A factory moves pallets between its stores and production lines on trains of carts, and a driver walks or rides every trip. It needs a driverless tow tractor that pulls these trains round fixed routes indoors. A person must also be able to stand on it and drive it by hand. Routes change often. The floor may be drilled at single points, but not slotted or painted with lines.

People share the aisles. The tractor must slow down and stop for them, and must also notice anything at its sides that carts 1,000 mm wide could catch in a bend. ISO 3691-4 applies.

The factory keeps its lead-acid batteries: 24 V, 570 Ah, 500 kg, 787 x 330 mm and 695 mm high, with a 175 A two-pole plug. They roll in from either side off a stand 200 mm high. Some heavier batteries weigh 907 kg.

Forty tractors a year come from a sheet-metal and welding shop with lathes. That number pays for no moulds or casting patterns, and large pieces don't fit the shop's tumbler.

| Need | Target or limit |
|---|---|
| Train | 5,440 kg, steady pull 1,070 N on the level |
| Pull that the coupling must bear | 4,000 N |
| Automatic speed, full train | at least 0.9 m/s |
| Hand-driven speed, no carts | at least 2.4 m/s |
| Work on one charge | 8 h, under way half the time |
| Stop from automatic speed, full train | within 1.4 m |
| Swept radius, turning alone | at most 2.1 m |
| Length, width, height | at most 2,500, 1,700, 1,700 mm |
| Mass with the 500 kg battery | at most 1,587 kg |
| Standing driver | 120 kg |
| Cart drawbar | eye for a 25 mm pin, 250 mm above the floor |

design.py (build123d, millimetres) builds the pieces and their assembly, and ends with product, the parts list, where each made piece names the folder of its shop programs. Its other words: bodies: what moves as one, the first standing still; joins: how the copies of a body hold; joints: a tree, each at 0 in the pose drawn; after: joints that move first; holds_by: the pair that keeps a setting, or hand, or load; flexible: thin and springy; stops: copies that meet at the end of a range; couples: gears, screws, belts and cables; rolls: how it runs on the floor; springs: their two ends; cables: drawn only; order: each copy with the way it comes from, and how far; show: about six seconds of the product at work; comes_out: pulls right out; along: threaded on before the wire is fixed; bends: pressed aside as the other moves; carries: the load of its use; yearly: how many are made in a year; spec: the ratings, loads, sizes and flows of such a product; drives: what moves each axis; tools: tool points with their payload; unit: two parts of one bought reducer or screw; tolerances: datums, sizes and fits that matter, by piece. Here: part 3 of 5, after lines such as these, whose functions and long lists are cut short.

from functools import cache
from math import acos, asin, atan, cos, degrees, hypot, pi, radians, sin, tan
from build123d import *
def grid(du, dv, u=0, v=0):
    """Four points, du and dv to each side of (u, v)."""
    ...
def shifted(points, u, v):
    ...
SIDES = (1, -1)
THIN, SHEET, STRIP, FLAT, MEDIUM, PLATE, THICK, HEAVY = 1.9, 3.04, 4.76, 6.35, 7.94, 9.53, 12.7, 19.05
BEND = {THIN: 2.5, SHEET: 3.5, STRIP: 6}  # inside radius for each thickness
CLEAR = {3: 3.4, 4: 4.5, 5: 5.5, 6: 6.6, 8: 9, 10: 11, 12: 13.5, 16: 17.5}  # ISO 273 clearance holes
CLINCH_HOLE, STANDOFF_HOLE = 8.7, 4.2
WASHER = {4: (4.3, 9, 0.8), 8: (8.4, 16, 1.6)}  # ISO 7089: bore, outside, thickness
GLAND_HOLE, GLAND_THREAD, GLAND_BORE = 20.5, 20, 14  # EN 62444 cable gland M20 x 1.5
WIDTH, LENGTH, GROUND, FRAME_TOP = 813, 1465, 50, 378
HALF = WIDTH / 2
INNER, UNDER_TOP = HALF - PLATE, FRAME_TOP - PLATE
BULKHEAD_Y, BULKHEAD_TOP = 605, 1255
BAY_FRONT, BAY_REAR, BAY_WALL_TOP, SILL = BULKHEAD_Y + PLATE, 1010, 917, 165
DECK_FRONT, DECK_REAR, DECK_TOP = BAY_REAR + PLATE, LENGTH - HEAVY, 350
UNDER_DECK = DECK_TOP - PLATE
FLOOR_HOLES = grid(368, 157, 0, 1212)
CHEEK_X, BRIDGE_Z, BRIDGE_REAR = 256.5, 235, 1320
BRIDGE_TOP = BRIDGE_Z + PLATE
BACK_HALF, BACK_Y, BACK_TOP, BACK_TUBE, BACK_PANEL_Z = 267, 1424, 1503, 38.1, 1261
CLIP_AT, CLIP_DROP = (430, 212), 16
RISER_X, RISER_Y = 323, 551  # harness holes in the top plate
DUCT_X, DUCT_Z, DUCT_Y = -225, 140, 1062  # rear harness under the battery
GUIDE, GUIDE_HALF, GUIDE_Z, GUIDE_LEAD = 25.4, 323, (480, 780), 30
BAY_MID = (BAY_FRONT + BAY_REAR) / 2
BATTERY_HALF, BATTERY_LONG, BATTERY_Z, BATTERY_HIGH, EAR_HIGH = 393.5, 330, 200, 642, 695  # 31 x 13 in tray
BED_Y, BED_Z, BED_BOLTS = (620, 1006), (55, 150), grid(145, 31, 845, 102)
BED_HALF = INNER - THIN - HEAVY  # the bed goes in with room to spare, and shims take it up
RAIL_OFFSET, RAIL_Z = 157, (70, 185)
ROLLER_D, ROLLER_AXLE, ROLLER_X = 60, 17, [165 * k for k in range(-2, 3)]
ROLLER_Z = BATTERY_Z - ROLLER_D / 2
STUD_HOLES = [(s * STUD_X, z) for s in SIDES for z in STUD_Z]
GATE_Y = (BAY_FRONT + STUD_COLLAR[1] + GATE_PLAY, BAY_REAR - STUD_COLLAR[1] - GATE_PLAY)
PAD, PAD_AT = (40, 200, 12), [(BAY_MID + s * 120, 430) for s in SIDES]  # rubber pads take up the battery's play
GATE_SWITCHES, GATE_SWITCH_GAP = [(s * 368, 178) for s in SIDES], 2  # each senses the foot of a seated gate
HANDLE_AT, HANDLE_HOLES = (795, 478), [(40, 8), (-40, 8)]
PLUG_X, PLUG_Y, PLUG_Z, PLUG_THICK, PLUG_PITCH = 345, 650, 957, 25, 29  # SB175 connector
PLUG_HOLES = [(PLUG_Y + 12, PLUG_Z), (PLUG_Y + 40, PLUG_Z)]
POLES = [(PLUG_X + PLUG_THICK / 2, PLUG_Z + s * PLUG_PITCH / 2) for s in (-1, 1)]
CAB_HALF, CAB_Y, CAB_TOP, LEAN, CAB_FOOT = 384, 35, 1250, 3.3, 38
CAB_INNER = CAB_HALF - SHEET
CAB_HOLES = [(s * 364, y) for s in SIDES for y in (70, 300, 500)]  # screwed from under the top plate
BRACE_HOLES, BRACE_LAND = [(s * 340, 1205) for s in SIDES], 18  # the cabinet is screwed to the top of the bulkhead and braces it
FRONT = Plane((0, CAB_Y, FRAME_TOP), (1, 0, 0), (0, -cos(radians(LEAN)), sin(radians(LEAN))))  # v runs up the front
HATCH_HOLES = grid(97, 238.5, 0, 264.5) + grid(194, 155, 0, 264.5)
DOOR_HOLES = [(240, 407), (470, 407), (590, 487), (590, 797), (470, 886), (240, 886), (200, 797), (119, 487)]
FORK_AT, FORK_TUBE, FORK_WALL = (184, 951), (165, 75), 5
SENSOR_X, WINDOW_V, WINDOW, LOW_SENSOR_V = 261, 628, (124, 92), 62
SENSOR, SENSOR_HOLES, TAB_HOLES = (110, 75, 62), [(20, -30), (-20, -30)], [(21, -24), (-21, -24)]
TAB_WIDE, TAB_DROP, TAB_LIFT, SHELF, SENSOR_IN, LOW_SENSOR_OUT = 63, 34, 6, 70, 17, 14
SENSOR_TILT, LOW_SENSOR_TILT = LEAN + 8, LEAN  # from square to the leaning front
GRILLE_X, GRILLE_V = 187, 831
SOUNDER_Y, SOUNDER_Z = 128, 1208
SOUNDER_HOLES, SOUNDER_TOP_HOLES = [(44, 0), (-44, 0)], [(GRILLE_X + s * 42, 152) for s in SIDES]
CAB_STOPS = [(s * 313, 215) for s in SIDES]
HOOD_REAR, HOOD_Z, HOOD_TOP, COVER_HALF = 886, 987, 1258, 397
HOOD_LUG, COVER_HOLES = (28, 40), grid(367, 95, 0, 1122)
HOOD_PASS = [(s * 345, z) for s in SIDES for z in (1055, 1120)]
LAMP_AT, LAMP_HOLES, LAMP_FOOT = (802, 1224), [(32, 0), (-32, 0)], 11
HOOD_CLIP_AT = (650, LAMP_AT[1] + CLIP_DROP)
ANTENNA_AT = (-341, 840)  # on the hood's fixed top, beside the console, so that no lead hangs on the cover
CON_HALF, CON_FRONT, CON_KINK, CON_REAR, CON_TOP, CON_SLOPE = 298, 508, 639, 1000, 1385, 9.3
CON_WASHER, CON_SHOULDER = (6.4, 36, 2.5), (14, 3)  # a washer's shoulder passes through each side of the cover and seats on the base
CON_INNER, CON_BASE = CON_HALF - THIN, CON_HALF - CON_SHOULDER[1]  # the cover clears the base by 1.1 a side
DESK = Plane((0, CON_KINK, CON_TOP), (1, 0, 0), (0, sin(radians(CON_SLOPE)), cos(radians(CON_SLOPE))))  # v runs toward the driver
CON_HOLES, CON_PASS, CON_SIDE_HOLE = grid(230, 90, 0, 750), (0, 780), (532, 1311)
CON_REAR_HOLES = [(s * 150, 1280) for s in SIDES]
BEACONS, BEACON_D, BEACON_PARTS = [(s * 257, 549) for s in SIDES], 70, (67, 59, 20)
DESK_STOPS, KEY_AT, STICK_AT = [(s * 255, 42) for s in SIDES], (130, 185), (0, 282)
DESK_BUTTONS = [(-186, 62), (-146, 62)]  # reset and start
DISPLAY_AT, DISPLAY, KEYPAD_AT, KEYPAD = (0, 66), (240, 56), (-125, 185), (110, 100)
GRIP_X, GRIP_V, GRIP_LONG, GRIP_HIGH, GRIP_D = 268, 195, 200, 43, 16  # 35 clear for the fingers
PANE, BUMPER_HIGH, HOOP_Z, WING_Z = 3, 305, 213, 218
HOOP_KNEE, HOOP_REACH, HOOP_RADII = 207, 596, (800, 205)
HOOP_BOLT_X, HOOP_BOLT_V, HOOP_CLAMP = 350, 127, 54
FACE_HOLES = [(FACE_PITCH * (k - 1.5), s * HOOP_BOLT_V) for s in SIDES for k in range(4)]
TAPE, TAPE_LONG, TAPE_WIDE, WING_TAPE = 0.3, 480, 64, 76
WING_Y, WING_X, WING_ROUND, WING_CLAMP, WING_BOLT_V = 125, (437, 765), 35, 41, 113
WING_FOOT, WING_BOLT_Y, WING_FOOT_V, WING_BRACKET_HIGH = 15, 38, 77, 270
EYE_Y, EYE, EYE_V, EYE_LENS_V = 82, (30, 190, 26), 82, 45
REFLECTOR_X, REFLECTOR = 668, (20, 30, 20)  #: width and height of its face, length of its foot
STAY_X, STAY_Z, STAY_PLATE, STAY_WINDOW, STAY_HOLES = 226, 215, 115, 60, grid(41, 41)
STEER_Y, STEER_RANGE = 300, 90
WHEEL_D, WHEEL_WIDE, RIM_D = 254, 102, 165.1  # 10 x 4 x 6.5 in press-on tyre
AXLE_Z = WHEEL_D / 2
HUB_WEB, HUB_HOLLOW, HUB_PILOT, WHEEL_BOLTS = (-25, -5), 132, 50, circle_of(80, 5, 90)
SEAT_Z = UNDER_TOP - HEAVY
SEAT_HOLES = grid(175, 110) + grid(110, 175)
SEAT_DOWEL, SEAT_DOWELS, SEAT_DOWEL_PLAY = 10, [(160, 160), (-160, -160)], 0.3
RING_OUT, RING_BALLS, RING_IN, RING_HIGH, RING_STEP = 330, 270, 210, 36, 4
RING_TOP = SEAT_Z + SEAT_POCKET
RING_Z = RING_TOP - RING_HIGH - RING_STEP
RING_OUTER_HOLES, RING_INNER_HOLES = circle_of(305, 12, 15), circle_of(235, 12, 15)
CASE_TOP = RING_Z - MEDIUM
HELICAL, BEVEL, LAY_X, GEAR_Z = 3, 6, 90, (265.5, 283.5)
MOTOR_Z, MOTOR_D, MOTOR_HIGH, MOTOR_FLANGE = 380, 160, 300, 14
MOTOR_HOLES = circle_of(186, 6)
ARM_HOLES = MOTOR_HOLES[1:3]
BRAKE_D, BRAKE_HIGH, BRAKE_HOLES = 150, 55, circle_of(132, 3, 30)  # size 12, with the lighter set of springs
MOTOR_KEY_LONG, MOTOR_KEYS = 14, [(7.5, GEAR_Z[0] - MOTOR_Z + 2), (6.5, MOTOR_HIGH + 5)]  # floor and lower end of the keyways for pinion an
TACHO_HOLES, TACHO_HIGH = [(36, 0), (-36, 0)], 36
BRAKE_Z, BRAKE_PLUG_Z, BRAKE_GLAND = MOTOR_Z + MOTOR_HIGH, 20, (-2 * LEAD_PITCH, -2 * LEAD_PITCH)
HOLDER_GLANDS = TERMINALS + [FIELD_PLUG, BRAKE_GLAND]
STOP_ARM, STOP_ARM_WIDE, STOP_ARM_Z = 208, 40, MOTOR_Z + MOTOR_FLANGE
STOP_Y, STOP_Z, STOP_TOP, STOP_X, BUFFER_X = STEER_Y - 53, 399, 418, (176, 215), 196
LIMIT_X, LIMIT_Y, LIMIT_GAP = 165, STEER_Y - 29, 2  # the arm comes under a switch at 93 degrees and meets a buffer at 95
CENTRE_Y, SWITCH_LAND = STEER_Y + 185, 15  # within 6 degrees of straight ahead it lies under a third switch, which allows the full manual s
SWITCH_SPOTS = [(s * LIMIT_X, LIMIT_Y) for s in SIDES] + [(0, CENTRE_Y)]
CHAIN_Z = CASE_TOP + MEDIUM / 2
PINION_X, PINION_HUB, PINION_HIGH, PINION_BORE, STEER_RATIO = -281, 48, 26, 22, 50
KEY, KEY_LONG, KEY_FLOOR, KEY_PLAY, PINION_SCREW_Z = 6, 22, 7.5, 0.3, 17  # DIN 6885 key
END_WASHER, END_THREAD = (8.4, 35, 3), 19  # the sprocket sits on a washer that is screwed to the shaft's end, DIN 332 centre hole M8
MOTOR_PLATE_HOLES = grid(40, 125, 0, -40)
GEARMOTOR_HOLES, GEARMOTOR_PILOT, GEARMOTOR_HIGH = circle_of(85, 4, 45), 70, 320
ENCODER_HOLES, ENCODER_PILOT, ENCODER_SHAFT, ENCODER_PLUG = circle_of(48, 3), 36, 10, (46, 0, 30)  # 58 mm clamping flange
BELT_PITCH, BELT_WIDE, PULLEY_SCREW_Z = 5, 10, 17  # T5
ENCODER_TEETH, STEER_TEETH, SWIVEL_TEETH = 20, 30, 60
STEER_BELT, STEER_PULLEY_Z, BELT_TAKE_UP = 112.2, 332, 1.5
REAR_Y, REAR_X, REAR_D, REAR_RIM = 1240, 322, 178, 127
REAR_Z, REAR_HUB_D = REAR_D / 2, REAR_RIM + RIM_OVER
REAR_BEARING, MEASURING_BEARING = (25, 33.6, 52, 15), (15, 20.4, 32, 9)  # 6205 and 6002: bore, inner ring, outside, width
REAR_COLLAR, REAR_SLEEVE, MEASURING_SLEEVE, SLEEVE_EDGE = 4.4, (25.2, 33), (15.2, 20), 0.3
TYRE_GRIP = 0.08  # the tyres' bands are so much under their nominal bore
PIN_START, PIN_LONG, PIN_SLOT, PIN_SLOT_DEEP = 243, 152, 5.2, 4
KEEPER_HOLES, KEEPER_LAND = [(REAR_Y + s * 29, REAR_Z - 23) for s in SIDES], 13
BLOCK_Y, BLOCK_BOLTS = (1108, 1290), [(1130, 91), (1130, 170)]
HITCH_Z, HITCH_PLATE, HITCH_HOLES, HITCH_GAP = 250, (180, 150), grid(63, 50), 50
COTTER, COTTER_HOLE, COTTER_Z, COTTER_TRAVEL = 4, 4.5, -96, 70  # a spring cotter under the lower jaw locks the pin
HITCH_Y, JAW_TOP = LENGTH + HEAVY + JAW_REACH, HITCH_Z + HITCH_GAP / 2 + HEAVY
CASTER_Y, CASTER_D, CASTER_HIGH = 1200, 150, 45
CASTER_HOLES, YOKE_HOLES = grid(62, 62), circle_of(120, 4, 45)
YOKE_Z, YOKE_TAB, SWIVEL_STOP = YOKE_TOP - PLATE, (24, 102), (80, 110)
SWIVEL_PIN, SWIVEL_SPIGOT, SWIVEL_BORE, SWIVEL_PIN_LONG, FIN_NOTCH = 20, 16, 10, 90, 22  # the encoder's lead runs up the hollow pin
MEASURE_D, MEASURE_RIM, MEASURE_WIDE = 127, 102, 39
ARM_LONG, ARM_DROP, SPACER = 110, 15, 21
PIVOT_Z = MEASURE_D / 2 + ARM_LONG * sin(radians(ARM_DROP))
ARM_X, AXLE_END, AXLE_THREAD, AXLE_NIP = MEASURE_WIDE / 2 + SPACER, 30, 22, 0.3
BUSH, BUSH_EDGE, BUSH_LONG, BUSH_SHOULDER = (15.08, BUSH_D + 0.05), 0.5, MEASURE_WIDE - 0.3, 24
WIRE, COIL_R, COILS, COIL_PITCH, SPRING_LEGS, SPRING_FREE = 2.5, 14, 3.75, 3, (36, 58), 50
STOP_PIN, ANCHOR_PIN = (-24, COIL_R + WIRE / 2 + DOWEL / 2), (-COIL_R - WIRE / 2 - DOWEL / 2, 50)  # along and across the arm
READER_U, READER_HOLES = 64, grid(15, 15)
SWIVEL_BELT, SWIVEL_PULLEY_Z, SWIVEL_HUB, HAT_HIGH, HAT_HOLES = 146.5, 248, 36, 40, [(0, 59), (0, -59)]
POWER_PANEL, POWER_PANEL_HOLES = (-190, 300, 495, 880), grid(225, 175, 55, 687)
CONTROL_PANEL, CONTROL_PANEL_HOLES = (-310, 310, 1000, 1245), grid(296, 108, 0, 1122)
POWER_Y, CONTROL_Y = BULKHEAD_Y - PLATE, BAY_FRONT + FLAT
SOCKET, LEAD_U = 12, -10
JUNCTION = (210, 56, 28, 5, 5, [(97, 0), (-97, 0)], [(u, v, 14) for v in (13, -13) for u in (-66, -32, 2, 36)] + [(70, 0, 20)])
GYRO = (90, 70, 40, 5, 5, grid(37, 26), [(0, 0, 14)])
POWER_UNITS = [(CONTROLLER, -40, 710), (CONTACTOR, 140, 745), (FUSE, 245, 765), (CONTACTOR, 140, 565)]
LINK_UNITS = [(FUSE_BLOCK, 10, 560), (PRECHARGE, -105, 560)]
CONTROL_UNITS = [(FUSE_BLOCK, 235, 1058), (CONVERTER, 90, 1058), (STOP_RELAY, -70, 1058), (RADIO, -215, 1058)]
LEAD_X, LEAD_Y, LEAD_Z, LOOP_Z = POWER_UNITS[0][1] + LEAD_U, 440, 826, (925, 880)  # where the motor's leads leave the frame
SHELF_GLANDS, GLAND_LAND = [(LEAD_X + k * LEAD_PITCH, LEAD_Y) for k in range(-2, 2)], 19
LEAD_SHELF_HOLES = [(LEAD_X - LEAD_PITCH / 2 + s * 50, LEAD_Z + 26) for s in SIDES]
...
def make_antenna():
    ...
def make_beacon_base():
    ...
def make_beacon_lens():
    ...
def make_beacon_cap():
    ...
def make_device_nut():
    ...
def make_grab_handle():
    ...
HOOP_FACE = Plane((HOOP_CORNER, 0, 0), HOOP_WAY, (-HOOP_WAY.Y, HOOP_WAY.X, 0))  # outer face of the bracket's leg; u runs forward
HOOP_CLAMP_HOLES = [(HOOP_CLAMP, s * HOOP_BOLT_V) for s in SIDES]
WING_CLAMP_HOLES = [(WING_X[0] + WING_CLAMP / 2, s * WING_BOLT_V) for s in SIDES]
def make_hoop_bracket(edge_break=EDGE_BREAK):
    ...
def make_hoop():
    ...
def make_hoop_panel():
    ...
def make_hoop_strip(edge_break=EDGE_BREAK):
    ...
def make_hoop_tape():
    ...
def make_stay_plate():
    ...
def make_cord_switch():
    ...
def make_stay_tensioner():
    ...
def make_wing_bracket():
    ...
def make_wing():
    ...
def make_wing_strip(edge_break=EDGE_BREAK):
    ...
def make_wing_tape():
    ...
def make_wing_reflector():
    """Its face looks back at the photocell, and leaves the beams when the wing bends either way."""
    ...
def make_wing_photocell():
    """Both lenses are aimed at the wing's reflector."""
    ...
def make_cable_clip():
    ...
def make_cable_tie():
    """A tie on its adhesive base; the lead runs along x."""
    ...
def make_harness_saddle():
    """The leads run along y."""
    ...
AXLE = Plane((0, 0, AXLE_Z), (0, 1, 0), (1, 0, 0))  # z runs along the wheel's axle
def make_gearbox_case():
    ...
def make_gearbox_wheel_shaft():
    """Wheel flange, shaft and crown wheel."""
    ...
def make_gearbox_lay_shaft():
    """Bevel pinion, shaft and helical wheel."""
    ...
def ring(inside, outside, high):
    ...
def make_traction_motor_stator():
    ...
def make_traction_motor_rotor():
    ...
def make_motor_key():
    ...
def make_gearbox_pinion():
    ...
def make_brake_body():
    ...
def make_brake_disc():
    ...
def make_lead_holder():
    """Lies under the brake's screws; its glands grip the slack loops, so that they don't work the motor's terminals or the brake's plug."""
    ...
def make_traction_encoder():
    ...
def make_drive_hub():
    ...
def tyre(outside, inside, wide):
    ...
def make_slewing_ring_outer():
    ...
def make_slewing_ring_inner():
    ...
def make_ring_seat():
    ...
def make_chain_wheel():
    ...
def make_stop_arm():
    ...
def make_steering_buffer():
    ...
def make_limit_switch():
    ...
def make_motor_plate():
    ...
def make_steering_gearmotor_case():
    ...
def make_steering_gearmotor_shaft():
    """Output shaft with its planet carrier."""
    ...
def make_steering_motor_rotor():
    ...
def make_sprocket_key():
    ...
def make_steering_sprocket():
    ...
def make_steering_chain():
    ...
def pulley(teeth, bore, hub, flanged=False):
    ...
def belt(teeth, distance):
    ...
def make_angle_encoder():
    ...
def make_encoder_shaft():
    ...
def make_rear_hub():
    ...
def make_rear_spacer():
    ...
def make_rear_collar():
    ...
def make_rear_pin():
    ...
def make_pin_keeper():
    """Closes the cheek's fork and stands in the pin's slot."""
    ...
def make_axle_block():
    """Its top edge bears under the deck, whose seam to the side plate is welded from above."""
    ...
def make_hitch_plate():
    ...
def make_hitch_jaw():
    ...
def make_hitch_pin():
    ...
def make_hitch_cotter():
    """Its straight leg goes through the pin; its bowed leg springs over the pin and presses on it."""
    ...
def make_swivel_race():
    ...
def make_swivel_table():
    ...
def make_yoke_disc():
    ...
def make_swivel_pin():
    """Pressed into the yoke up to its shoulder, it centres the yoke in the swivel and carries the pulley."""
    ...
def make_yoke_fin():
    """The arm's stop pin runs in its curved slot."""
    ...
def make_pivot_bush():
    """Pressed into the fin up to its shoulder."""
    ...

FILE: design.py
def make_arm_spring():
    with BuildPart() as part:
        with BuildLine() as wire:
            coil = Helix(COIL_PITCH, COILS * COIL_PITCH, COIL_R)
            Line(coil @ 0 - Vector(0, SPRING_LEGS[0]), coil @ 0)
            Line(coil @ 1, coil @ 1 + Vector(SPRING_LEGS[1], 0))
        with BuildSketch(Plane((COIL_R, -SPRING_LEGS[0], 0), z_dir=(0, 1, 0))):
            Circle(WIRE / 2)
        sweep(path=wire.wire(), is_frenet=True)
    return part.part


def make_distance_encoder():
    with BuildPart() as part:
        with BuildSketch():
            RectangleRounded(42, 42, 5)
            holes(CLEAR[4], READER_HOLES)
        extrude(amount=4)
        revolve(section([(0, 2.5 - THICK - SPACER), (8, 2.5 - THICK - SPACER), (8, 0), (14, 0), (14, 16), (6, 16), (6, 24), (0, 24)]), Axis.Z)
    return part.part


def make_encoder_bracket():
    with BuildPart() as part:
        with BuildSketch(Plane.YZ):
            add(bent([(-72, THIN), (-42, THIN), (-42, HAT_HIGH), (42, HAT_HIGH), (42, THIN), (72, THIN)], -THIN, [BEND[THIN]] * 4))
        extrude(amount=35, both=True)
        drill(ENCODER_PILOT + 0.4, [(0, 0)], HAT_HIGH - THIN, HAT_HIGH)
        drill(CLEAR[4], ENCODER_HOLES, HAT_HIGH - THIN, HAT_HIGH)
        with BuildSketch():
            with Locations(*HAT_HOLES):  # slots that tension the belt
                SlotCenterToCenter(12, CLEAR[6])
        extrude(amount=THIN, mode=Mode.SUBTRACT)
    return part.part


# ================================================================ electrics
def cased(unit):
    """A bought unit in a flanged case, with its terminals and keyed plugs on the lid."""
    wide, high, deep, flange, screw, spots, sockets = unit
    reach = min(abs(u) for u, _ in spots) - screw - 2
    with BuildPart() as part:
        with BuildSketch():
            RectangleRounded(wide, high, 4)
            holes(CLEAR[screw], spots)
        extrude(amount=flange)
        with BuildSketch():
            RectangleRounded(2 * reach, high - 2, 4)
        extrude(amount=deep)
        chamfer(part.edges().group_by(Axis.Z)[-1], 1.5)
        for u, v, d in sockets:
            bosses(d, [(u, v)], deep, deep + SOCKET)
    return part.part


def make_power_panel():
    with BuildPart() as part:
        with BuildSketch(Plane.XZ):
            patch(*POWER_PANEL, 8)
            holes(CLEAR[8], POWER_PANEL_HOLES)
            holes(6, [p for unit in POWER_UNITS for p in unit_holes(*unit)] + LEAD_SHELF_HOLES)
            holes(4, [p for unit in LINK_UNITS for p in unit_holes(*unit)])
        extrude(amount=PLATE)
    return part.part


def make_lead_shelf():
    """Its glands grip the fixed end of the slack loops."""
    left, right = SHELF_GLANDS[0][0] - GLAND_LAND, SHELF_GLANDS[-1][0] + GLAND_LAND
    with BuildPart() as part:
        with BuildSketch(Plane.YZ.offset(left)):
            add(bent([(LEAD_Y - GLAND_LAND, LEAD_Z), (POWER_Y, LEAD_Z), (POWER_Y, LEAD_Z + 42)], SHEET, [BEND[SHEET]]))
        extrude(amount=right - left)
        drill(GLAND_HOLE, SHELF_GLANDS, LEAD_Z, LEAD_Z + SHEET)
        drill(CLEAR[6], LEAD_SHELF_HOLES, -POWER_Y, SHEET - POWER_Y, Plane.XZ)
    return part.part


def make_control_panel():
    with BuildPart() as part:
        with BuildSketch(Plane.XZ):
            patch(*CONTROL_PANEL, 8)
            holes(CLEAR[6], CONTROL_PANEL_HOLES)
            holes(4, [p for unit in CONTROL_UNITS for p in unit_holes(*unit)])
            holes(STANDOFF_HOLE, [p for x in CARD_X for p in shifted(CARD_HOLES, x, CARD_Z)])
        extrude(amount=-FLAT)
    return part.part


def make_steering_board():
    with BuildPart() as part:
        with BuildSketch():
            Rectangle(*CARD)
            holes(3.2, CARD_HOLES)
            for plug, (du, dv) in PLUG_PEGS.items():
                holes(3, shifted([(du, dv), (-du, dv)], *STEER_PLUGS[plug]))
        extrude(amount=BOARD)
    return part.part

def make_computer():
    with BuildPart() as part:
        with BuildSketch():
            Rectangle(*CARD)
            holes(3.2, CARD_HOLES)
        extrude(amount=BOARD)
        with Locations(*[(u, v, BOARD + SOCKET / 2) for u, v in CARD_SOCKETS]):
            Box(16, 9, SOCKET)
        with Locations((35, 12, BOARD + 1.5), (35, -12, BOARD + 1.5), (60, 0, BOARD + 1.5), (-58, 0, BOARD + 1.5)):
            Box(18, 18, 3)
        block(-40, 16, -24, 24, BOARD, BOARD + 5)
        with Locations(*[(u, 0, BOARD + 11) for u in range(-39, 16, 9)]):
            Box(2, 48, 12)
    return part.part


def make_magnet_bracket():
    """The lid of the magnet sensor, bent up to meet the bulkhead."""
    with BuildPart() as part:
        with BuildSketch(Plane.YZ):
            add(bent([(-TRAY[1] / 2, 0), (BULKHEAD_Y - MAGNET_Y, 0), (BULKHEAD_Y - MAGNET_Y, 60)], SHEET, [BEND[SHEET] + 0.5]))
        extrude(amount=TRAY[0] / 2, both=True)
        drill(CLEAR[4], TRAY_HOLES, 0, SHEET)
        drill(STANDOFF_HOLE, HALL_HOLES, 0, SHEET)
        drill(12, [HALL_PLUG], 0, SHEET)
        drill(CLEAR[6], shifted(MAGNET_BRACKET_HOLES, 0, -MAGNET_Z), MAGNET_Y - BULKHEAD_Y, MAGNET_Y - BULKHEAD_Y + SHEET, Plane.XZ)
    return part.part


def make_magnet_tray():
    with BuildPart() as part:
        with BuildSketch():
            RectangleRounded(*TRAY[:2], 4)
        extrude(amount=-TRAY[2])
        with BuildSketch():
            RectangleRounded(*TRAY_POCKET[:2], TRAY_ROUND)
        extrude(amount=-TRAY_POCKET[2], mode=Mode.SUBTRACT)
        drill(4, TRAY_HOLES, -TRAY_THREAD, 0)
        drill(3.3, TRAY_HOLES, -TRAY_THREAD - 3, 0)
    return part.part


def make_magnet_board():
    with BuildPart() as part:
        with BuildSketch():
            Rectangle(*HALL_BOARD)
            holes(3.2, HALL_HOLES)
        extrude(amount=BOARD)
    return part.part


# ================================================================ standard parts
HEX_KEY = {3: 2.5, 4: 3, 5: 4, 6: 5, 8: 6, 10: 8, 12: 10}
CAP_HEAD = {3: 5.5, 4: 7, 5: 8.5, 6: 10, 8: 13, 10: 16, 12: 18}
BUTTON_HEAD = {4: 7.6, 5: 9.5, 6: 10.5, 8: 14, 10: 17.5}
NUT = {6: (10, 5.2), 8: (13, 6.8), 12: (18, 10.8), 16: (24, 10)}  # across flats, height


def shank(d, long):
    return [(0, -long), (d / 2 - 0.5, -long), (d / 2, 0.5 - long), (d / 2, 0)]


def hexagon(flats, start, end, mode=Mode.ADD):
    with BuildSketch(Plane.XY.offset(start)) as shape:
        RegularPolygon(flats / 2, 6, major_radius=False)
    extrude(shape.sketch, amount=end - start, mode=mode)


@cache
def cap_screw(d, long):
    r = CAP_HEAD[d] / 2
    with BuildPart() as part:
        revolve(section([*shank(d, long), (r, 0), (r, 0.9 * d), (r - 0.1 * d, d), (0, d)]), Axis.Z)
        hexagon(HEX_KEY[d], 0.45 * d, d, Mode.SUBTRACT)
    return part.part


@cache
def button_screw(d, long):
    r, high = BUTTON_HEAD[d] / 2, 0.55 * d
    with BuildPart() as part:
        revolve(section([*shank(d, long), (r, 0), (r, 0.15 * high), (0.9 * r, 0.4 * high), (0.7 * r, 0.75 * high), (0.48 * r, high), (0, high)]), Axis.Z)
        hexagon(0.6 * d, 0.4 * high, high, Mode.SUBTRACT)
    return part.part


def hex_bolt(d, long):
    with BuildPart() as part:
        revolve(section([*shank(d, long), (0, 0)]), Axis.Z)
        hexagon(NUT[d][0], 0, NUT[d][1])
    return part.part


@cache
def set_screw(d, long):
    with BuildPart() as part:
        revolve(section([*shank(d, long), (0, 0)]), Axis.Z)
        hexagon(d / 2, -0.39 * long, 0, Mode.SUBTRACT)
    return part.part


@cache
def nut(d, high, crown=0):
    with BuildPart() as part:
        hexagon(NUT[d][0], 0, high)
        if crown:
            bosses(0.92 * NUT[d][0], [(0, 0)], high, high + crown)
        drill(d, [(0, 0)], 0, high + crown)
    return part.part


def dome_nut():
    with BuildPart() as part:
        hexagon(NUT[6][0], 0, 4.8)
        revolve(section([(0, 4.8), (4.75, 4.8), (4.75, 7.2), (4.1, 9.6), (2.4, 11.4), (0, 12)]), Axis.Z)
        drill(6, [(0, 0)], 0, 7.2)
    return part.part


@cache
def clinch_nut():
    with BuildPart() as part:
        revolve(section([(3, -0.9), (CLINCH_HOLE / 2, -0.9), (CLINCH_HOLE / 2, 0), (5.5, 0), (5.5, 4), (3, 4)]), Axis.Z)
    return part.part


def dowel(d, long):
    with BuildPart() as part:
        bosses(d, [(0, 0)], 0, long)
        chamfer(part.edges().filter_by(GeomType.CIRCLE), d / 10)
    return part.part


@cache
def grommet(hole, wall):
    r = hole / 2
    with BuildPart() as part:
        revolve(section([(r - 3, -2.5), (r + 3, -2.5), (r + 3, 0), (r, 0), (r, wall), (r + 1.2, wall), (r - 0.5, wall + 2.5), (r - 3, wall + 2.5)]), Axis.Z)
    return part.part


def inner_ring(bearing):
    return ring(bearing[0], bearing[1], bearing[3])


def outer_ring(bearing):
    return ring(bearing[1] + 0.1, bearing[2], bearing[3])


# ================================================================ places
UP, DOWN, AHEAD, BACK, RIGHT, LEFT = (0, 0, 1), (0, 0, -1), (0, -1, 0), (0, 1, 0), (1, 0, 0), (-1, 0, 0)
HERE = Pos(0, 0, 0)
SWIVEL = Pos(0, STEER_Y, 0)
WHEEL = SWIVEL * AXLE.location
MOTOR, BRAKE, TACHO = SWIVEL * Pos(0, 0, MOTOR_Z), SWIVEL * Pos(0, 0, BRAKE_Z), SWIVEL * Pos(0, 0, BRAKE_Z + BRAKE_HIGH)
GEARMOTOR = Pos(PINION_X, STEER_Y, UNDER_TOP)
SPROCKET = Pos(PINION_X, STEER_Y, CASE_TOP)
STEER_PULLEY = Pos(PINION_X, STEER_Y, STEER_PULLEY_Z)
STEER_ENCODER = GEARMOTOR * Pos(0, -STEER_BELT, 0)
CASTER = Pos(0, CASTER_Y, 0)
ARM = CASTER * Pos(0, 0, PIVOT_Z) * Rot(-ARM_DROP, 0, 0)
PIVOT, MEASURE = ARM * facing((0, 0, 0), RIGHT), ARM * facing((0, ARM_LONG, 0), RIGHT)
READER = ARM * facing((ARM_X + THICK, READER_U, 0), RIGHT)
HAT = Pos(-SWIVEL_BELT, CASTER_Y, BRIDGE_TOP)
SWIVEL_ENCODER, SWIVEL_PULLEY = HAT * Pos(0, 0, HAT_HIGH), CASTER * Pos(0, 0, SWIVEL_PULLEY_Z)
BATTERY = Pos(0, BAY_MID, BATTERY_Z)
GATES = [Pos(0, BAY_MID, 0) * Rot(0, 0, turn) * Pos(HALF, -BAY_MID, 0) for turn in (0, 180)]
MAGNET = Pos(0, MAGNET_Y, MAGNET_Z)
HALL = MAGNET * facing((0, 0, SHEET - HALL_LIFT), DOWN)
SOUNDER = facing((GRILLE_X, SOUNDER_Y, SOUNDER_Z), AHEAD)
STAY = facing((0, -HOOP_REACH, STAY_Z), BACK)
FLIP = Rot(180, 0, 0)
HOOP_SIDES, WING_SIDES = ([Pos(0, 0, z) * Rot(0, turn, 0) for turn in (0, 180)] for z in (HOOP_Z, WING_Z))
REAR_WHEELS = [facing((s * REAR_X, REAR_Y, REAR_Z), (s, 0, 0)) for s in SIDES]
TABS = [FRONT.location * Pos(s * SENSOR_X, WINDOW_V + TAB_LIFT) for s in SIDES]
SHELF_AT = FRONT.location * Pos(0, LOW_SENSOR_V)
POWER, LINK = ([facing((x, POWER_Y, z), AHEAD) for _, x, z in units] for units in (POWER_UNITS, LINK_UNITS))
CONTROL = [facing((x, CONTROL_Y, z), BACK) for _, x, z in CONTROL_UNITS]
CARDS = [facing((x, BAY_FRONT + CARD_LIFT, CARD_Z), BACK) for x in CARD_X]
JUNCTIONS = [facing((x, BULKHEAD_Y, z), AHEAD) for x, z in (CAB_JUNCTION, BUMPER_JUNCTION)] + [Pos(*DECK_JUNCTION, BRIDGE_TOP)]
GYRO_PLACE = Pos(*GYRO_AT, BRIDGE_TOP)
DISPLAY_PLACE, KEYPAD_PLACE, KEY_PLACE, STICK_PLACE = (DESK.location * Pos(*p) for p in (DISPLAY_AT, KEYPAD_AT, KEY_AT, STICK_AT))
ANTENNA = Pos(*ANTENNA_AT, HOOD_TOP)


def on(place, points, z=0):
    """Places on top of a face, z above it."""
    return [place * Pos(u, v, z) for u, v in points]


def under(place, points, z=0):
    """Places under a face, pointing away from it."""
    return [place * Pos(u, v, z) * FLIP for u, v in points]


def across(y, points, way):
    return [facing((x, y, z), way) for x, z in points]


def flanks(x, points, outward=1):
    """The same places on both sides of the tractor, right side first."""
    return [facing((s * x, y, z), (s * outward, 0, 0)) for s in SIDES for y, z in points]


def plates(x, thick):
    """Two flat plates whose inner faces lie x from the middle."""
    return [Pos(x, 0, 0), Pos(-x - thick, 0, 0)]


def unit_screws(units, places):
    return [p for (unit, *_), place in zip(units, places) for p in on(place, unit[5], unit[3])]


def tie_place(point, along, normal):
    return Plane(point, along, normal).location


def set_screw_place(pulley_place, bore):
    return pulley_place * facing((bore / 2 - 0.01 + 6, 0, PULLEY_SCREW_Z), RIGHT)


ENCODER_PULLEYS = [STEER_PULLEY * Pos(0, -STEER_BELT, 0), SWIVEL_PULLEY * Pos(-SWIVEL_BELT, 0, 0)]
CAB_BUTTONS, COLLARS, BEACON_PLACES = on(HERE, CAB_STOPS, CAB_TOP), on(DESK.location, DESK_STOPS), on(HERE, BEACONS, CON_TOP)
STOPS = [Pos(0, STOP_Y - PLATE / 2, 0) * Rot(0, 0, turn) for turn in (0, 180)]
SENSORS = [p * SENSOR_SEAT for p in TABS] + [SHELF_AT * Rot(LOW_SENSOR_TILT, 0, 0) * Pos(0, 0, LOW_SENSOR_OUT)]
STAY_PLATES = across(0, [(s * STAY_X, STAY_Z) for s in SIDES], AHEAD)
HANDLES, LAMPS = [p * facing((STRIP, *HANDLE_AT), RIGHT) for p in GATES], flanks(CAB_HALF, [LAMP_AT])
PHOTOCELLS = [p * facing((HALF + STRIP, EYE_Y, 0), RIGHT) for p in WING_SIDES]
*LIMITS, CENTRE_SWITCH = under(HERE, SWITCH_SPOTS, STOP_ARM_Z + PLATE + LIMIT_GAP + 12)
TAB_SCREWS = [q for p in TABS for q in on(p, TAB_HOLES, THIN)]
GLANDS = on(TACHO, HOLDER_GLANDS, SHEET) + on(HERE, SHELF_GLANDS, LEAD_Z + SHEET)

AT = {  # pieces with several copies
    "Side plate": plates(INNER, PLATE),
    "Wheel cheek": plates(CHEEK_X, PLATE),
    "Steering stop": STOPS,
    "Limit tab": [Pos(0, 0, STOP_TOP + PLATE / 2) * Rot(0, turn, 0) for turn in (0, 180)],
    "Backrest post": [Pos(s * (BACK_HALF - BACK_TUBE / 2), BACK_Y, DECK_TOP) * Rot(0, 0, 90 - 90 * s) for s in SIDES],
    "Battery guide": [Pos(0, y, z) * Rot(0, 0, turn) for y, turn in ((BAY_FRONT + GUIDE / 2, 0), (BAY_REAR - GUIDE / 2, 180)) for z in GUIDE_Z],
    "Gate stud": across(BAY_FRONT, STUD_HOLES, BACK) + across(BAY_REAR, STUD_HOLES, AHEAD),
    "Hood lug": [Pos(x, HOOD_REAR, z) * Rot(0, 180 * (x < 0), 0) for x, z in COVER_HOLES],
    "Bed end": plates(BED_HALF, HEAVY),
    "Bed shim": plates(INNER - THIN, THIN),
    "Bed rail": [Pos(0, BAY_MID + s * RAIL_OFFSET, 0) for s in SIDES],
    "Battery roller": [Pos(x, BAY_MID, ROLLER_Z) for x in ROLLER_X],
    "Battery gate": GATES,
    "Gate pad": [p * facing((0, y, z), LEFT) for p in GATES for y, z in PAD_AT],
    "Gate switch": across(GATE_Y[0] - GATE_SWITCH_GAP - 12, GATE_SWITCHES, BACK),
    "Gate handle": HANDLES,
    "Cabinet lug": [Pos(x, BULKHEAD_Y - MEDIUM / 2, z) * Rot(0, 0, 180 * (x < 0)) for x, z in BRACE_HOLES],
    "Side door": plates(CAB_HALF, THIN),
    "Sensor bracket": TABS,
    "Obstacle sensor": SENSORS,
    "Stop button": CAB_BUTTONS + [p * Pos(0, 0, 3) for p in COLLARS],
    "Stop collar": COLLARS,
    "Push button": on(DESK.location, DESK_BUTTONS),
    "Turn lamp": LAMPS,
    "Console side": plates(CON_INNER, THIN),
    "Console washer": flanks(CON_HALF, [CON_SIDE_HOLE]),
    "Beacon base": BEACON_PLACES,
    "Beacon lens": [p * Pos(0, 0, BEACON_PARTS[0]) for p in BEACON_PLACES],
    "Beacon cap": [p * Pos(0, 0, sum(BEACON_PARTS[:2])) for p in BEACON_PLACES],
    "Grab handle": on(DESK.location, [(s * GRIP_X, GRIP_V) for s in SIDES]),
    "Device nut": under(HERE, CAB_STOPS, CAB_TOP - SHEET) + under(HERE, BEACONS, CON_TOP - THIN) + under(DESK.location, DESK_STOPS + DESK_BUTTONS + [KEY_AT, STICK_AT], -THIN) + under(ANTENNA, [(0, 0)], -SHEET),
    "Hoop bracket": HOOP_SIDES,
    "Hoop strip": [p * HOOP_FACE.offset(PANE).location for p in HOOP_SIDES],
    "Hoop tape": [p * Pos(0, -HOOP_REACH - 2 * PANE, 0) for p in HOOP_SIDES],
    "Stay plate": STAY_PLATES,
    "Cord switch": STAY_PLATES,
    "Wing bracket": WING_SIDES,
    "Wing": [p * Pos(0, WING_Y, 0) for p in WING_SIDES],
    "Wing strip": [p * Pos(0, WING_Y, 0) for p in WING_SIDES],
    "Wing tape": [p * Pos(0, WING_Y, 0) for p in WING_SIDES],
    "Wing reflector": [p * Pos(REFLECTOR_X, WING_Y, 0) for p in WING_SIDES],
    "Wing photocell": PHOTOCELLS,
    "Cable clip": flanks(INNER, [CLIP_AT], -1) + flanks(CAB_INNER, [HOOD_CLIP_AT], -1),
    "Cable tie": [tie_place((CAB_INNER, SENSOR_RUN[0], z), UP, LEFT) for z in (620, 850)] + [tie_place((CAB_INNER, y, SENSOR_RUN[1]), BACK, LEFT) for y in (200, 330)]
    + [tie_place((GRILLE_X, y, CAB_TOP - SHEET), BACK, DOWN) for y in SOUNDER_RUN_Y]
    + [tie_place((x, BULKHEAD_Y, LIMIT_RUN_Z[k]), RIGHT, AHEAD) for x, k in ((100, 0), (-100, 0), (-215, 1))]
    + [tie_place((s * INNER, y, CORD_RUN_Z), BACK, (-s, 0, 0)) for s in SIDES for y in (270, 460)] + [tie_place((CHEEK_X, 1180, CASTER_RUN_Z), BACK, LEFT)]
    + [tie_place((215, BULKHEAD_Y, LIMIT_RUN_Z[1]), RIGHT, AHEAD)],
    "Harness saddle": across(BULKHEAD_Y, [(s * RISER_X, z) for s in SIDES for z in SADDLE_Z], AHEAD),
    "Wheel shaft bearing": on(WHEEL, [(0, 0)], 22) + on(WHEEL, [(0, 0)], 142),
    "Lay shaft bearing": on(SWIVEL, [(LAY_X, 0)], AXLE_Z + 88) + on(SWIVEL, [(LAY_X, 0)], CASE_TOP - 19),
    "Motor key": [MOTOR * Pos(floor, 0, z) for floor, z in MOTOR_KEYS],
    "Steering buffer": across(STOP_Y, [(s * BUFFER_X, STOP_Z) for s in SIDES], BACK),
    "Limit switch": LIMITS,
    "Angle encoder": [STEER_ENCODER, SWIVEL_ENCODER],
    "Encoder shaft": [STEER_ENCODER, SWIVEL_ENCODER],
    "Encoder pulley": ENCODER_PULLEYS,
    "Axle block": plates(INNER - HEAVY, HEAVY),
    "Rear hub": REAR_WHEELS,
    "Rear tyre": REAR_WHEELS,
    "Rear bearing inner": [p * Pos(0, 0, z) for p in REAR_WHEELS for z in (WHEEL_WIDE / 2 - REAR_BEARING[3], -WHEEL_WIDE / 2)],
    "Rear spacer": [p * Pos(0, 0, REAR_BEARING[3] - WHEEL_WIDE / 2) for p in REAR_WHEELS],
    "Rear collar": [p * Pos(0, 0, z) for p in REAR_WHEELS for z in (WHEEL_WIDE / 2, -WHEEL_WIDE / 2 - REAR_COLLAR)],
    "Rear pin": [p * Rot(0, 0, 180) for p in flanks(PIN_START, [(REAR_Y, REAR_Z)])],
    "Pin keeper": plates(CHEEK_X - STRIP, STRIP),
    "Hitch jaw": [Pos(0, HITCH_Y, z) for z in (JAW_TOP - HEAVY, HITCH_Z - HITCH_GAP / 2 - HEAVY)],
    "Measuring arm": [ARM * p for p in plates(ARM_X, THICK)],
    "Measuring spacer": [p * Pos(0, 0, z) for p in (PIVOT, MEASURE) for z in (MEASURE_WIDE / 2, -ARM_X)] + [MEASURE * Pos(0, 0, -SPACER / 2)],
    "Measuring bearing inner": [MEASURE * Pos(0, 0, z) for z in (MEASURE_WIDE / 2 - MEASURING_BEARING[3], -MEASURE_WIDE / 2)],
    "Arm spring": [ARM * Plane((x, 0, 0), UP, LEFT).location for x in (13 + COILS * COIL_PITCH, -13)],
    "Junction box": JUNCTIONS,
    "Main contactor": [POWER[1], POWER[3]],
    "Fuse block": [CONTROL[0], LINK[0]],
    "Computer": CARDS[:2],
    "Power grommet": across(BULKHEAD_Y, POLES, BACK),
    "Harness grommet": on(HERE, [(s * RISER_X, RISER_Y) for s in SIDES], UNDER_TOP) + on(HERE, [(DUCT_X, DUCT_Y)], BRIDGE_Z)
    + [facing((DUCT_X, y, DUCT_Z), BACK) for y in (BULKHEAD_Y, BAY_REAR, *(BAY_MID + s * RAIL_OFFSET - PLATE / 2 for s in SIDES))],
    "Hood grommet": across(BULKHEAD_Y, HOOD_PASS, BACK),
    "Lead gland": GLANDS,
    "Gland nut": [p * Pos(0, 0, -SHEET) * FLIP for p in GLANDS],
}
AT["Rear bearing outer"], AT["Measuring bearing outer"] = AT["Rear bearing inner"], AT["Measuring bearing inner"]

STANDARD = {  # name: (standard, places)
    "Floor screw": ("ISO7380 M8x16", on(HERE, FLOOR_HOLES, DECK_TOP + STRIP)),
    "Bed screw": ("ISO7380 M10x25", flanks(HALF, BED_BOLTS)),
    "Block screw": ("ISO7380 M10x25", flanks(HALF, BLOCK_BOLTS)),
    "Clip screw": ("ISO7380 M8x20", flanks(HALF, [CLIP_AT]) + flanks(CAB_HALF, [HOOD_CLIP_AT])),
    "Clip nut": ("ISO4032 M8", [p * Pos(0, 0, 1) for p in AT["Cable clip"]]),
    "Handle screw": ("ISO7380 M4x8", [q for p in HANDLES for q in on(p, HANDLE_HOLES, 3.4)]),
    "Plug screw": ("ISO4762 M6x35", flanks(PLUG_X + PLUG_THICK, PLUG_HOLES)[:2]),
    "Gate switch nut": ("ISO4035 M12x1", across(BULKHEAD_Y, GATE_SWITCHES, AHEAD)),
    "Cabinet screw": ("ISO7380 M6x20", under(HERE, CAB_HOLES, UNDER_TOP)),
    "Foot clinch nut": ("CLINCH M6", on(HERE, CAB_HOLES, FRAME_TOP + SHEET)),
    "Brace screw": ("ISO7380 M8x20", across(BAY_FRONT, BRACE_HOLES, BACK)),
    "Hatch screw": ("ISO7380 M6x12", on(FRONT.location, HATCH_HOLES, THIN)),
    "Door screw": ("ISO7380 M6x12", flanks(CAB_HALF + THIN, DOOR_HOLES)),
    "Tab screw": ("ISO7380 M6x12", TAB_SCREWS),
    "Front clinch nut": ("CLINCH M6", under(FRONT.location, HATCH_HOLES, -SHEET) + [p * Pos(0, 0, -THIN - SHEET) * FLIP for p in TAB_SCREWS]),
    "Door clinch nut": ("CLINCH M6", flanks(CAB_INNER, DOOR_HOLES, -1)),
    "Sensor screw": ("ISO7380 M4x10", [p * facing((x, -THIN, z), AHEAD) for p in SENSORS for x, z in SENSOR_HOLES]),
    "Sounder screw": ("ISO4762 M3x8", on(SOUNDER, SOUNDER_HOLES, 4)),
    "Sounder bracket screw": ("ISO7380 M6x12", on(HERE, SOUNDER_TOP_HOLES, CAB_TOP)),
    "Sounder clinch nut": ("CLINCH M6", under(HERE, SOUNDER_TOP_HOLES, CAB_TOP - 2 * SHEET)),
    "Lamp screw": ("ISO4762 M4x16", [q for p in LAMPS for q in on(p, LAMP_HOLES, LAMP_FOOT)]),
    "Cover screw": ("ISO7380 M6x16", across(HOOD_REAR + STRIP, COVER_HOLES, BACK)),
    "Hood clinch nut": ("CLINCH M6", under(HERE, CON_HOLES, HOOD_TOP - SHEET)),
    "Console base screw": ("ISO7380 M6x12", on(HERE, CON_HOLES, HOOD_TOP + THIN)),
    "Console screw": ("ISO7380 M6x12", flanks(CON_HALF + CON_WASHER[2], [CON_SIDE_HOLE]) + across(CON_REAR, CON_REAR_HOLES, BACK)),
    "Console clinch nut": ("CLINCH M6", flanks(CON_BASE - THIN, [CON_SIDE_HOLE], -1) + across(CON_REAR - 2 * THIN, CON_REAR_HOLES, AHEAD)),
    "Bezel screw": ("ISO7380 M4x8", under(DISPLAY_PLACE, bezel_holes(DISPLAY), -THIN) + under(KEYPAD_PLACE, bezel_holes(KEYPAD), -THIN)),
    "Grab handle screw": ("ISO7380 M6x12", under(DESK.location, grid(GRIP_X, GRIP_LONG / 2, 0, GRIP_V), -THIN)),
    "Hoop bracket screw": ("ISO7380 M8x16", across(-SHEET, grid(HOOP_BOLT_X, HOOP_BOLT_V, 0, HOOP_Z), AHEAD)),
    "Hoop screw": ("ISO7380 M6x20", [q for p in HOOP_SIDES for q in on(p * HOOP_FACE.location, HOOP_CLAMP_HOLES, PANE + STRIP)]),
    "Hoop lock nut": ("ISO7040 M6", [q for p in HOOP_SIDES for q in under(p * HOOP_FACE.location, HOOP_CLAMP_HOLES, -SHEET)]),
    "Hoop panel screw": ("ISO7380 M6x16", across(-HOOP_REACH - 2 * PANE - TAPE, shifted(FACE_HOLES, 0, HOOP_Z), AHEAD)),
    "Hoop panel nut": ("ISO7040 M6", across(-HOOP_REACH, shifted(FACE_HOLES, 0, HOOP_Z), BACK)),
    "Stay plate screw": ("ISO7380 M6x16", [q for p in STAY_PLATES for q in on(p, STAY_HOLES, FLAT)]),
    "Stay nut": ("DIN1587 M6", under(STAY, [(0, 0)], -2 * PANE)),
    "Wing bracket screw": ("ISO7380 M8x16", flanks(HALF + STRIP, [(WING_BOLT_Y, WING_Z + s * WING_FOOT_V) for s in SIDES])),
    "Wing screw": ("ISO7380 M6x20", [p * q for p in WING_SIDES for q in across(WING_Y - SHEET, WING_CLAMP_HOLES, AHEAD)]),
    "Wing lock nut": ("ISO7040 M6", [p * q for p in WING_SIDES for q in across(WING_Y + PANE + STRIP, WING_CLAMP_HOLES, BACK)]),
    "Photocell screw": ("ISO4762 M4x30", [q for p in PHOTOCELLS for q in on(p, [(0, s * EYE_V) for s in SIDES], EYE[2])]),
    "Wheel screw": ("ISO4762 M12x35", under(WHEEL, WHEEL_BOLTS, HUB_WEB[0])),
    "Inner ring screw": ("ISO4762 M10x60", on(SWIVEL, RING_INNER_HOLES, RING_Z + RING_HIGH)),
    "Outer ring screw": ("ISO4762 M12x35", on(SWIVEL, RING_OUTER_HOLES, UNDER_TOP)),
    "Seat screw": ("ISO4762 M12x25", on(SWIVEL, SEAT_HOLES, FRAME_TOP)),
    "Seat dowel": ("ISO2338 10x28", on(SWIVEL, SEAT_DOWELS, SEAT_Z)),
    "Motor screw": ("ISO4762 M8x30", on(MOTOR, [p for p in MOTOR_HOLES if p not in ARM_HOLES], MOTOR_FLANGE)),
    "Stop arm screw": ("ISO4762 M8x40", on(MOTOR, ARM_HOLES, MOTOR_FLANGE + PLATE)),
    "Brake screw": ("ISO4762 M6x70", on(BRAKE, BRAKE_HOLES, BRAKE_HIGH + SHEET)),
    "Traction encoder screw": ("ISO4762 M4x10", on(TACHO, TACHO_HOLES, 4)),
    "Limit switch nut": ("ISO4035 M12x1", on(HERE, SWITCH_SPOTS, STOP_TOP + PLATE)),
    "Gearmotor screw": ("ISO4762 M8x20", under(GEARMOTOR, GEARMOTOR_HOLES, -PLATE)),
    "Motor plate washer": ("ISO7089 M8", on(GEARMOTOR, MOTOR_PLATE_HOLES, PLATE)),
    "Motor plate screw": ("ISO4762 M8x20", on(GEARMOTOR, MOTOR_PLATE_HOLES, PLATE + WASHER[8][2])),
    "Steering encoder washer": ("ISO7089 M4", under(STEER_ENCODER, ENCODER_HOLES, -PLATE)),
    "Steering encoder screw": ("ISO4762 M4x16", under(STEER_ENCODER, ENCODER_HOLES, -PLATE - WASHER[4][2])),
    "Sprocket set screw": ("ISO4026 M6x10", [SPROCKET * facing((KEY_FLOOR + KEY + 10, 0, PINION_SCREW_Z), RIGHT)]),
    "Sprocket screw": ("ISO4762 M8x16", under(SPROCKET, [(0, 0)], -END_WASHER[2])),
    "Pulley set screw": ("ISO4026 M4x6", [set_screw_place(STEER_PULLEY, PINION_BORE), *(set_screw_place(p, ENCODER_SHAFT) for p in ENCODER_PULLEYS), set_screw_place(SWIVEL_PULLEY, SWIVEL_PIN - 0.02)]),
    "Keeper screw": ("ISO7380 M8x16", flanks(CHEEK_X - STRIP, KEEPER_HOLES, -1)),
    "Hitch bolt": ("ISO4017 M16x35", across(LENGTH + HEAVY, shifted(HITCH_HOLES, 0, HITCH_Z), BACK)),
    "Swivel screw": ("ISO4762 M8x20", on(CASTER, CASTER_HOLES, BRIDGE_TOP)),
    "Yoke screw": ("ISO4762 M8x20", under(CASTER, YOKE_HOLES, YOKE_Z)),
    "Anchor pin": ("ISO2338 8x90", [ARM * facing((-45, *ANCHOR_PIN), RIGHT)]),  # it reaches over both arms, so a spring's leg cannot slide off it
    "Stop pin": ("ISO8734 8x100", [ARM * facing((-50, *STOP_PIN), RIGHT)]),
    "Axle nut": ("ISO7040 M12", [ARM * p for p in flanks(ARM_X + THICK, [(0, 0), (ARM_LONG, 0)])]),
    "Distance encoder screw": ("ISO4762 M4x10", on(READER, READER_HOLES, 4)),

    "Swivel encoder screw": ("ISO7380 M4x8", under(SWIVEL_ENCODER, ENCODER_HOLES, -THIN)),
    "Encoder bracket screw": ("ISO7380 M6x12", on(HAT, HAT_HOLES, THIN)),
    "Junction screw": ("ISO4762 M5x12", unit_screws([[JUNCTION]] * 3, JUNCTIONS)),
    "Gyro screw": ("ISO4762 M5x12", unit_screws([[GYRO]], [GYRO_PLACE])),
    "Power panel screw": ("ISO4762 M8x20", across(POWER_Y, POWER_PANEL_HOLES, AHEAD)),
    "Power unit screw": ("ISO4762 M6x16", unit_screws(POWER_UNITS, POWER)),
    "Link unit screw": ("ISO4762 M4x10", unit_screws(LINK_UNITS, LINK)),
    "Lead shelf screw": ("ISO7380 M6x12", across(POWER_Y - SHEET, LEAD_SHELF_HOLES, AHEAD)),
    "Control panel screw": ("ISO4762 M6x16", across(CONTROL_Y, CONTROL_PANEL_HOLES, BACK)),
    "Control unit screw": ("ISO4762 M4x10", unit_screws(CONTROL_UNITS, CONTROL)),
    "Card standoff": ("STANDOFF M3x16", [q for p in CARDS for q in on(p, CARD_HOLES, -CARD_LIFT)]),
    "Card screw": ("ISO4762 M3x8", [q for p in CARDS for q in on(p, CARD_HOLES, BOARD)]),
    "Magnet board standoff": ("STANDOFF M3x12", on(HALL, HALL_HOLES, -HALL_LIFT)),
    "Magnet board screw": ("ISO4762 M3x8", on(HALL, HALL_HOLES, BOARD)),
    "Tray screw": ("ISO4762 M4x16", on(MAGNET, TRAY_HOLES, SHEET)),
    "Magnet bracket screw": ("ISO7380 M6x12", across(BULKHEAD_Y - SHEET, MAGNET_BRACKET_HOLES, AHEAD)),
}
AT.update({name: places for name, (_, places) in STANDARD.items()})


def standard_part(designation):
    kind, size = designation.split()
    d, long = ([int(n) for n in size.lstrip("M").split("x")] + [0])[:2]
    return {"ISO4762": lambda: cap_screw(d, long), "ISO7380": lambda: button_screw(d, long), "ISO4017": lambda: hex_bolt(d, long), "ISO4026": lambda: set_screw(d, long),
            "ISO4032": lambda: nut(d, NUT[d][1]), "ISO4035": lambda: nut(d, d / 2), "ISO7040": lambda: nut(d, NUT[d][1], 0.3 * d), "DIN1587": dome_nut,
            "ISO7089": lambda: ring(*WASHER[d]), "ISO2338": lambda: dowel(d, long), "ISO8734": lambda: dowel(d, long), "CLINCH": clinch_nut, "STANDOFF": lambda: ring(d, STANDOFF_HOLE, long)}[kind]()


def copies(name, piece=None):
    piece = standard_part(STANDARD[name][0]) if piece is None else piece
    return [place * piece for place in AT[name]]


if __name__ == "__main__":
    assembly = Compound(children=[
        HERE * make_front_plate(),  # Front plate-1
        *copies("Side plate", make_side_plate()),  # Side plate
        Pos(0, 0, UNDER_TOP) * make_top_plate(),  # Top plate-1
        Pos(0, BULKHEAD_Y, 0) * make_bulkhead(),  # Bulkhead-1
        Pos(0, BAY_REAR, 0) * make_bay_wall(),  # Bay wall-1
        Pos(0, DECK_REAR, 0) * make_rear_plate(),  # Rear plate-1
        *copies("Wheel cheek", make_wheel_cheek()),  # Wheel cheek
        Pos(0, 0, BRIDGE_Z) * make_bridge(),  # Bridge-1
        CASTER * Pos(0, 0, BRIDGE_Z) * make_swivel_stop(),  # Swivel stop-1
        *copies("Steering stop", make_steering_stop()),  # Steering stop
        *copies("Limit tab", make_limit_tab()),  # Limit tab
        Pos(0, CENTRE_Y, STOP_TOP) * make_centre_tab(),  # Centre tab-1
        Pos(0, 0, UNDER_DECK) * make_deck_plate(),  # Deck plate-1
        Pos(0, 0, DECK_TOP) * make_floor_plate(),  # Floor plate-1
        Pos(0, 0, DECK_TOP + STRIP) * make_deck_mat(),  # Deck mat-1
        *copies("Backrest post", make_backrest_post()),  # Backrest post
        Pos(0, BACK_Y, BACK_TOP - BACK_TUBE / 2) * make_backrest_rail(),  # Backrest rail-1
        Pos(0, BACK_Y - 10, 0) * make_backrest_panel(),  # Backrest panel-1
        *copies("Battery guide", make_battery_guide()),  # Battery guide
        *copies("Bed end", make_bed_end()),  # Bed end
        *copies("Bed shim", make_bed_shim()),  # Bed shim
        *copies("Bed rail", make_bed_rail()),  # Bed rail
        *copies("Battery roller", make_battery_roller()),  # Battery roller
        *copies("Battery gate", make_battery_gate()),  # Battery gate
        *copies("Gate stud", make_gate_stud()),  # Gate stud
        *copies("Gate pad", make_gate_pad()),  # Gate pad
        *copies("Gate switch", make_limit_switch()),  # Gate switch
        *copies("Gate handle", make_gate_handle()),  # Gate handle
        BATTERY * make_battery_tray(),  # Battery tray-1
        BATTERY * make_battery_cells(),  # Battery cells-1
        Pos(PLUG_X - PLATE, 0, 0) * make_plug_bracket(),  # Plug bracket-1
        Pos(PLUG_X, 0, 0) * make_truck_plug(),  # Truck plug-1
        Pos(PLUG_X, 0, 0) * make_battery_plug(),  # Battery plug-1
        HERE * make_cabinet_skin(),  # Cabinet skin-1
        HERE * make_right_cabinet_side(),  # Right cabinet side-1
        HERE * make_left_cabinet_side(),  # Left cabinet side-1
        *copies("Cabinet lug", make_cabinet_lug()),  # Cabinet lug
        Pos(0, *FORK_AT) * make_fork_tube(),  # Fork tube-1
        FRONT.location * make_hatch(),  # Hatch-1
        SHELF_AT * make_hatch_shelf(),  # Hatch shelf-1
        *copies("Side door", make_side_door()),  # Side door
        *copies("Sensor bracket", make_sensor_bracket()),  # Sensor bracket
        *copies("Obstacle sensor", make_obstacle_sensor()),  # Obstacle sensor
        Pos(GRILLE_X, 0, 0) * make_sounder_bracket(),  # Sounder bracket-1
        SOUNDER * make_sounder(),  # Sounder-1
        *copies("Stop button", make_stop_button()),  # Stop button
        *copies("Stop collar", make_stop_collar()),  # Stop collar
        *copies("Push button", make_push_button()),  # Push button
        *copies("Device nut", make_device_nut()),  # Device nut
        HERE * make_hood_shell(),  # Hood shell-1
        Pos(0, 0, HOOD_Z) * make_hood_floor(),  # Hood floor-1
        *copies("Hood lug", make_hood_lug()),  # Hood lug
        Pos(0, HOOD_REAR, 0) * make_hood_cover(),  # Hood cover-1
        Pos(0, HOOD_REAR, 0) * make_hood_gasket(),  # Hood gasket-1
        ANTENNA * make_antenna(),  # Antenna-1
        *copies("Turn lamp", make_turn_lamp()),  # Turn lamp
        HERE * make_console_base(),  # Console base-1
        HERE * make_console_cover(),  # Console cover-1
        *copies("Console side", make_console_side()),  # Console side
        *copies("Console washer", make_console_washer()),  # Console washer
        DISPLAY_PLACE * make_display(),  # Display-1
        KEYPAD_PLACE * make_keypad(),  # Keypad-1
        KEY_PLACE * make_key_switch(),  # Key switch-1
        STICK_PLACE * make_joystick(),  # Joystick-1
        *copies("Beacon base", make_beacon_base()),  # Beacon base
        *copies("Beacon lens", make_beacon_lens()),  # Beacon lens
        *copies("Beacon cap", make_beacon_cap()),  # Beacon cap
        *copies("Grab handle", make_grab_handle()),  # Grab handle
        *copies("Hoop bracket", make_hoop_bracket()),  # Hoop bracket
        Pos(0, 0, HOOP_Z) * make_hoop(),  # Hoop-1
        Pos(0, -HOOP_REACH - PANE, HOOP_Z) * make_hoop_panel(),  # Hoop panel-1
        *copies("Hoop strip", make_hoop_strip()),  # Hoop strip
        *copies("Hoop tape", make_hoop_tape()),  # Hoop tape
        *copies("Stay plate", make_stay_plate()),  # Stay plate
        *copies("Cord switch", make_cord_switch()),  # Cord switch
        STAY * make_stay_tensioner(),  # Stay tensioner-1
        *copies("Wing bracket", make_wing_bracket()),  # Wing bracket
        *copies("Wing", make_wing()),  # Wing
        *copies("Wing strip", make_wing_strip()),  # Wing strip
        *copies("Wing tape", make_wing_tape()),  # Wing tape
        *copies("Wing reflector", make_wing_reflector()),  # Wing reflector
        *copies("Wing photocell", make_wing_photocell()),  # Wing photocell
        *copies("Cable clip", make_cable_clip()),  # Cable clip
        *copies("Cable tie", make_cable_tie()),  # Cable tie
        *copies("Harness saddle", make_harness_saddle()),  # Harness saddle
        SWIVEL * make_gearbox_case(),  # Gearbox case-1
        WHEEL * make_gearbox_wheel_shaft(),  # Gearbox wheel shaft-1
        SWIVEL * Pos(LAY_X, 0, 0) * make_gearbox_lay_shaft(),  # Gearbox lay shaft-1
        SWIVEL * Pos(0, 0, GEAR_Z[0]) * make_gearbox_pinion(),  # Gearbox pinion-1
        *copies("Wheel shaft bearing", ring(40, 80, 20)),  # Wheel shaft bearing
        *copies("Lay shaft bearing", ring(20, 47, 15)),  # Lay shaft bearing
        WHEEL * Pos(0, 0, 14) * ring(40, 72, 8),  # Wheel shaft seal-1
        MOTOR * make_traction_motor_stator(),  # Traction motor stator-1
        MOTOR * make_traction_motor_rotor(),  # Traction motor rotor-1
        *copies("Motor key", make_motor_key()),  # Motor key
        MOTOR * Pos(0, 0, 2) * ring(30, 62, 16),  # Motor lower bearing-1
        MOTOR * Pos(0, 0, 280) * ring(25, 52, 15),  # Motor upper bearing-1
        BRAKE * make_brake_body(),  # Brake body-1
        BRAKE * make_brake_disc(),  # Brake disc-1
        TACHO * make_lead_holder(),  # Lead holder-1
        TACHO * make_traction_encoder(),  # Traction encoder-1
        WHEEL * make_drive_hub(),  # Drive hub-1
        WHEEL * tyre(WHEEL_D, RIM_D - TYRE_GRIP, WHEEL_WIDE),  # Drive tyre-1
        SWIVEL * Pos(0, 0, RING_TOP) * make_slewing_ring_outer(),  # Slewing ring outer-1
        SWIVEL * Pos(0, 0, RING_Z) * make_slewing_ring_inner(),  # Slewing ring inner-1
        SWIVEL * Pos(0, 0, SEAT_Z) * make_ring_seat(),  # Ring seat-1
        SWIVEL * Pos(0, 0, CASE_TOP) * make_chain_wheel(),  # Chain wheel-1
        SWIVEL * Pos(0, 0, STOP_ARM_Z) * make_stop_arm(),  # Stop arm-1
        *copies("Steering buffer", make_steering_buffer()),  # Steering buffer
        *copies("Limit switch", make_limit_switch()),  # Limit switch
        CENTRE_SWITCH * make_limit_switch(),  # Straight-ahead switch-1
        GEARMOTOR * Pos(0, 0, -PLATE) * make_motor_plate(),  # Motor plate-1
        GEARMOTOR * make_steering_gearmotor_case(),  # Steering gearmotor case-1
        GEARMOTOR * make_steering_gearmotor_shaft(),  # Steering gearmotor shaft-1
        GEARMOTOR * make_steering_motor_rotor(),  # Steering motor rotor-1
        SPROCKET * Pos(0, 0, 2) * make_sprocket_key(),  # Sprocket key-1
        SPROCKET * make_steering_sprocket(),  # Steering sprocket-1
        SPROCKET * FLIP * ring(*END_WASHER),  # Sprocket washer-1
        SWIVEL * Pos(0, 0, CHAIN_Z) * make_steering_chain(),  # Steering chain-1
        STEER_PULLEY * pulley(STEER_TEETH, PINION_BORE, 38),  # Steering pulley-1
        STEER_PULLEY * Rot(0, 0, 90) * belt(STEER_TEETH, STEER_BELT),  # Steering encoder belt-1
        *copies("Angle encoder", make_angle_encoder()),  # Angle encoder
        *copies("Encoder shaft", make_encoder_shaft()),  # Encoder shaft
        *copies("Encoder pulley", pulley(ENCODER_TEETH, ENCODER_SHAFT, 24, True)),  # Encoder pulley
        *copies("Axle block", make_axle_block()),  # Axle block
        *copies("Rear hub", make_rear_hub()),  # Rear hub
        *copies("Rear tyre", tyre(REAR_D, REAR_RIM - TYRE_GRIP, WHEEL_WIDE)),  # Rear tyre
        *copies("Rear bearing inner", inner_ring(REAR_BEARING)),  # Rear bearing inner
        *copies("Rear bearing outer", outer_ring(REAR_BEARING)),  # Rear bearing outer
        *copies("Rear spacer", make_rear_spacer()),  # Rear spacer
        *copies("Rear collar", make_rear_collar()),  # Rear collar
        *copies("Rear pin", make_rear_pin()),  # Rear pin
        *copies("Pin keeper", make_pin_keeper()),  # Pin keeper
        Pos(0, LENGTH, HITCH_Z) * make_hitch_plate(),  # Hitch plate-1
        *copies("Hitch jaw", make_hitch_jaw()),  # Hitch jaw
        Pos(0, HITCH_Y, JAW_TOP) * make_hitch_pin(),  # Hitch pin-1
        Pos(0, HITCH_Y, JAW_TOP + COTTER_Z) * make_hitch_cotter(),  # Hitch cotter-1
        CASTER * Pos(0, 0, BRIDGE_Z) * make_swivel_race(),  # Swivel race-1
        CASTER * Pos(0, 0, BRIDGE_Z) * make_swivel_table(),  # Swivel table-1
        CASTER * Pos(0, 0, YOKE_Z) * make_yoke_disc(),  # Yoke disc-1
        CASTER * make_yoke_fin(),  # Yoke fin-1
        CASTER * Pos(0, 0, YOKE_Z) * make_swivel_pin(),  # Swivel pin-1
        PIVOT * Pos(0, 0, BUSH_LONG / 2) * FLIP * make_pivot_bush(),  # Pivot bush-1
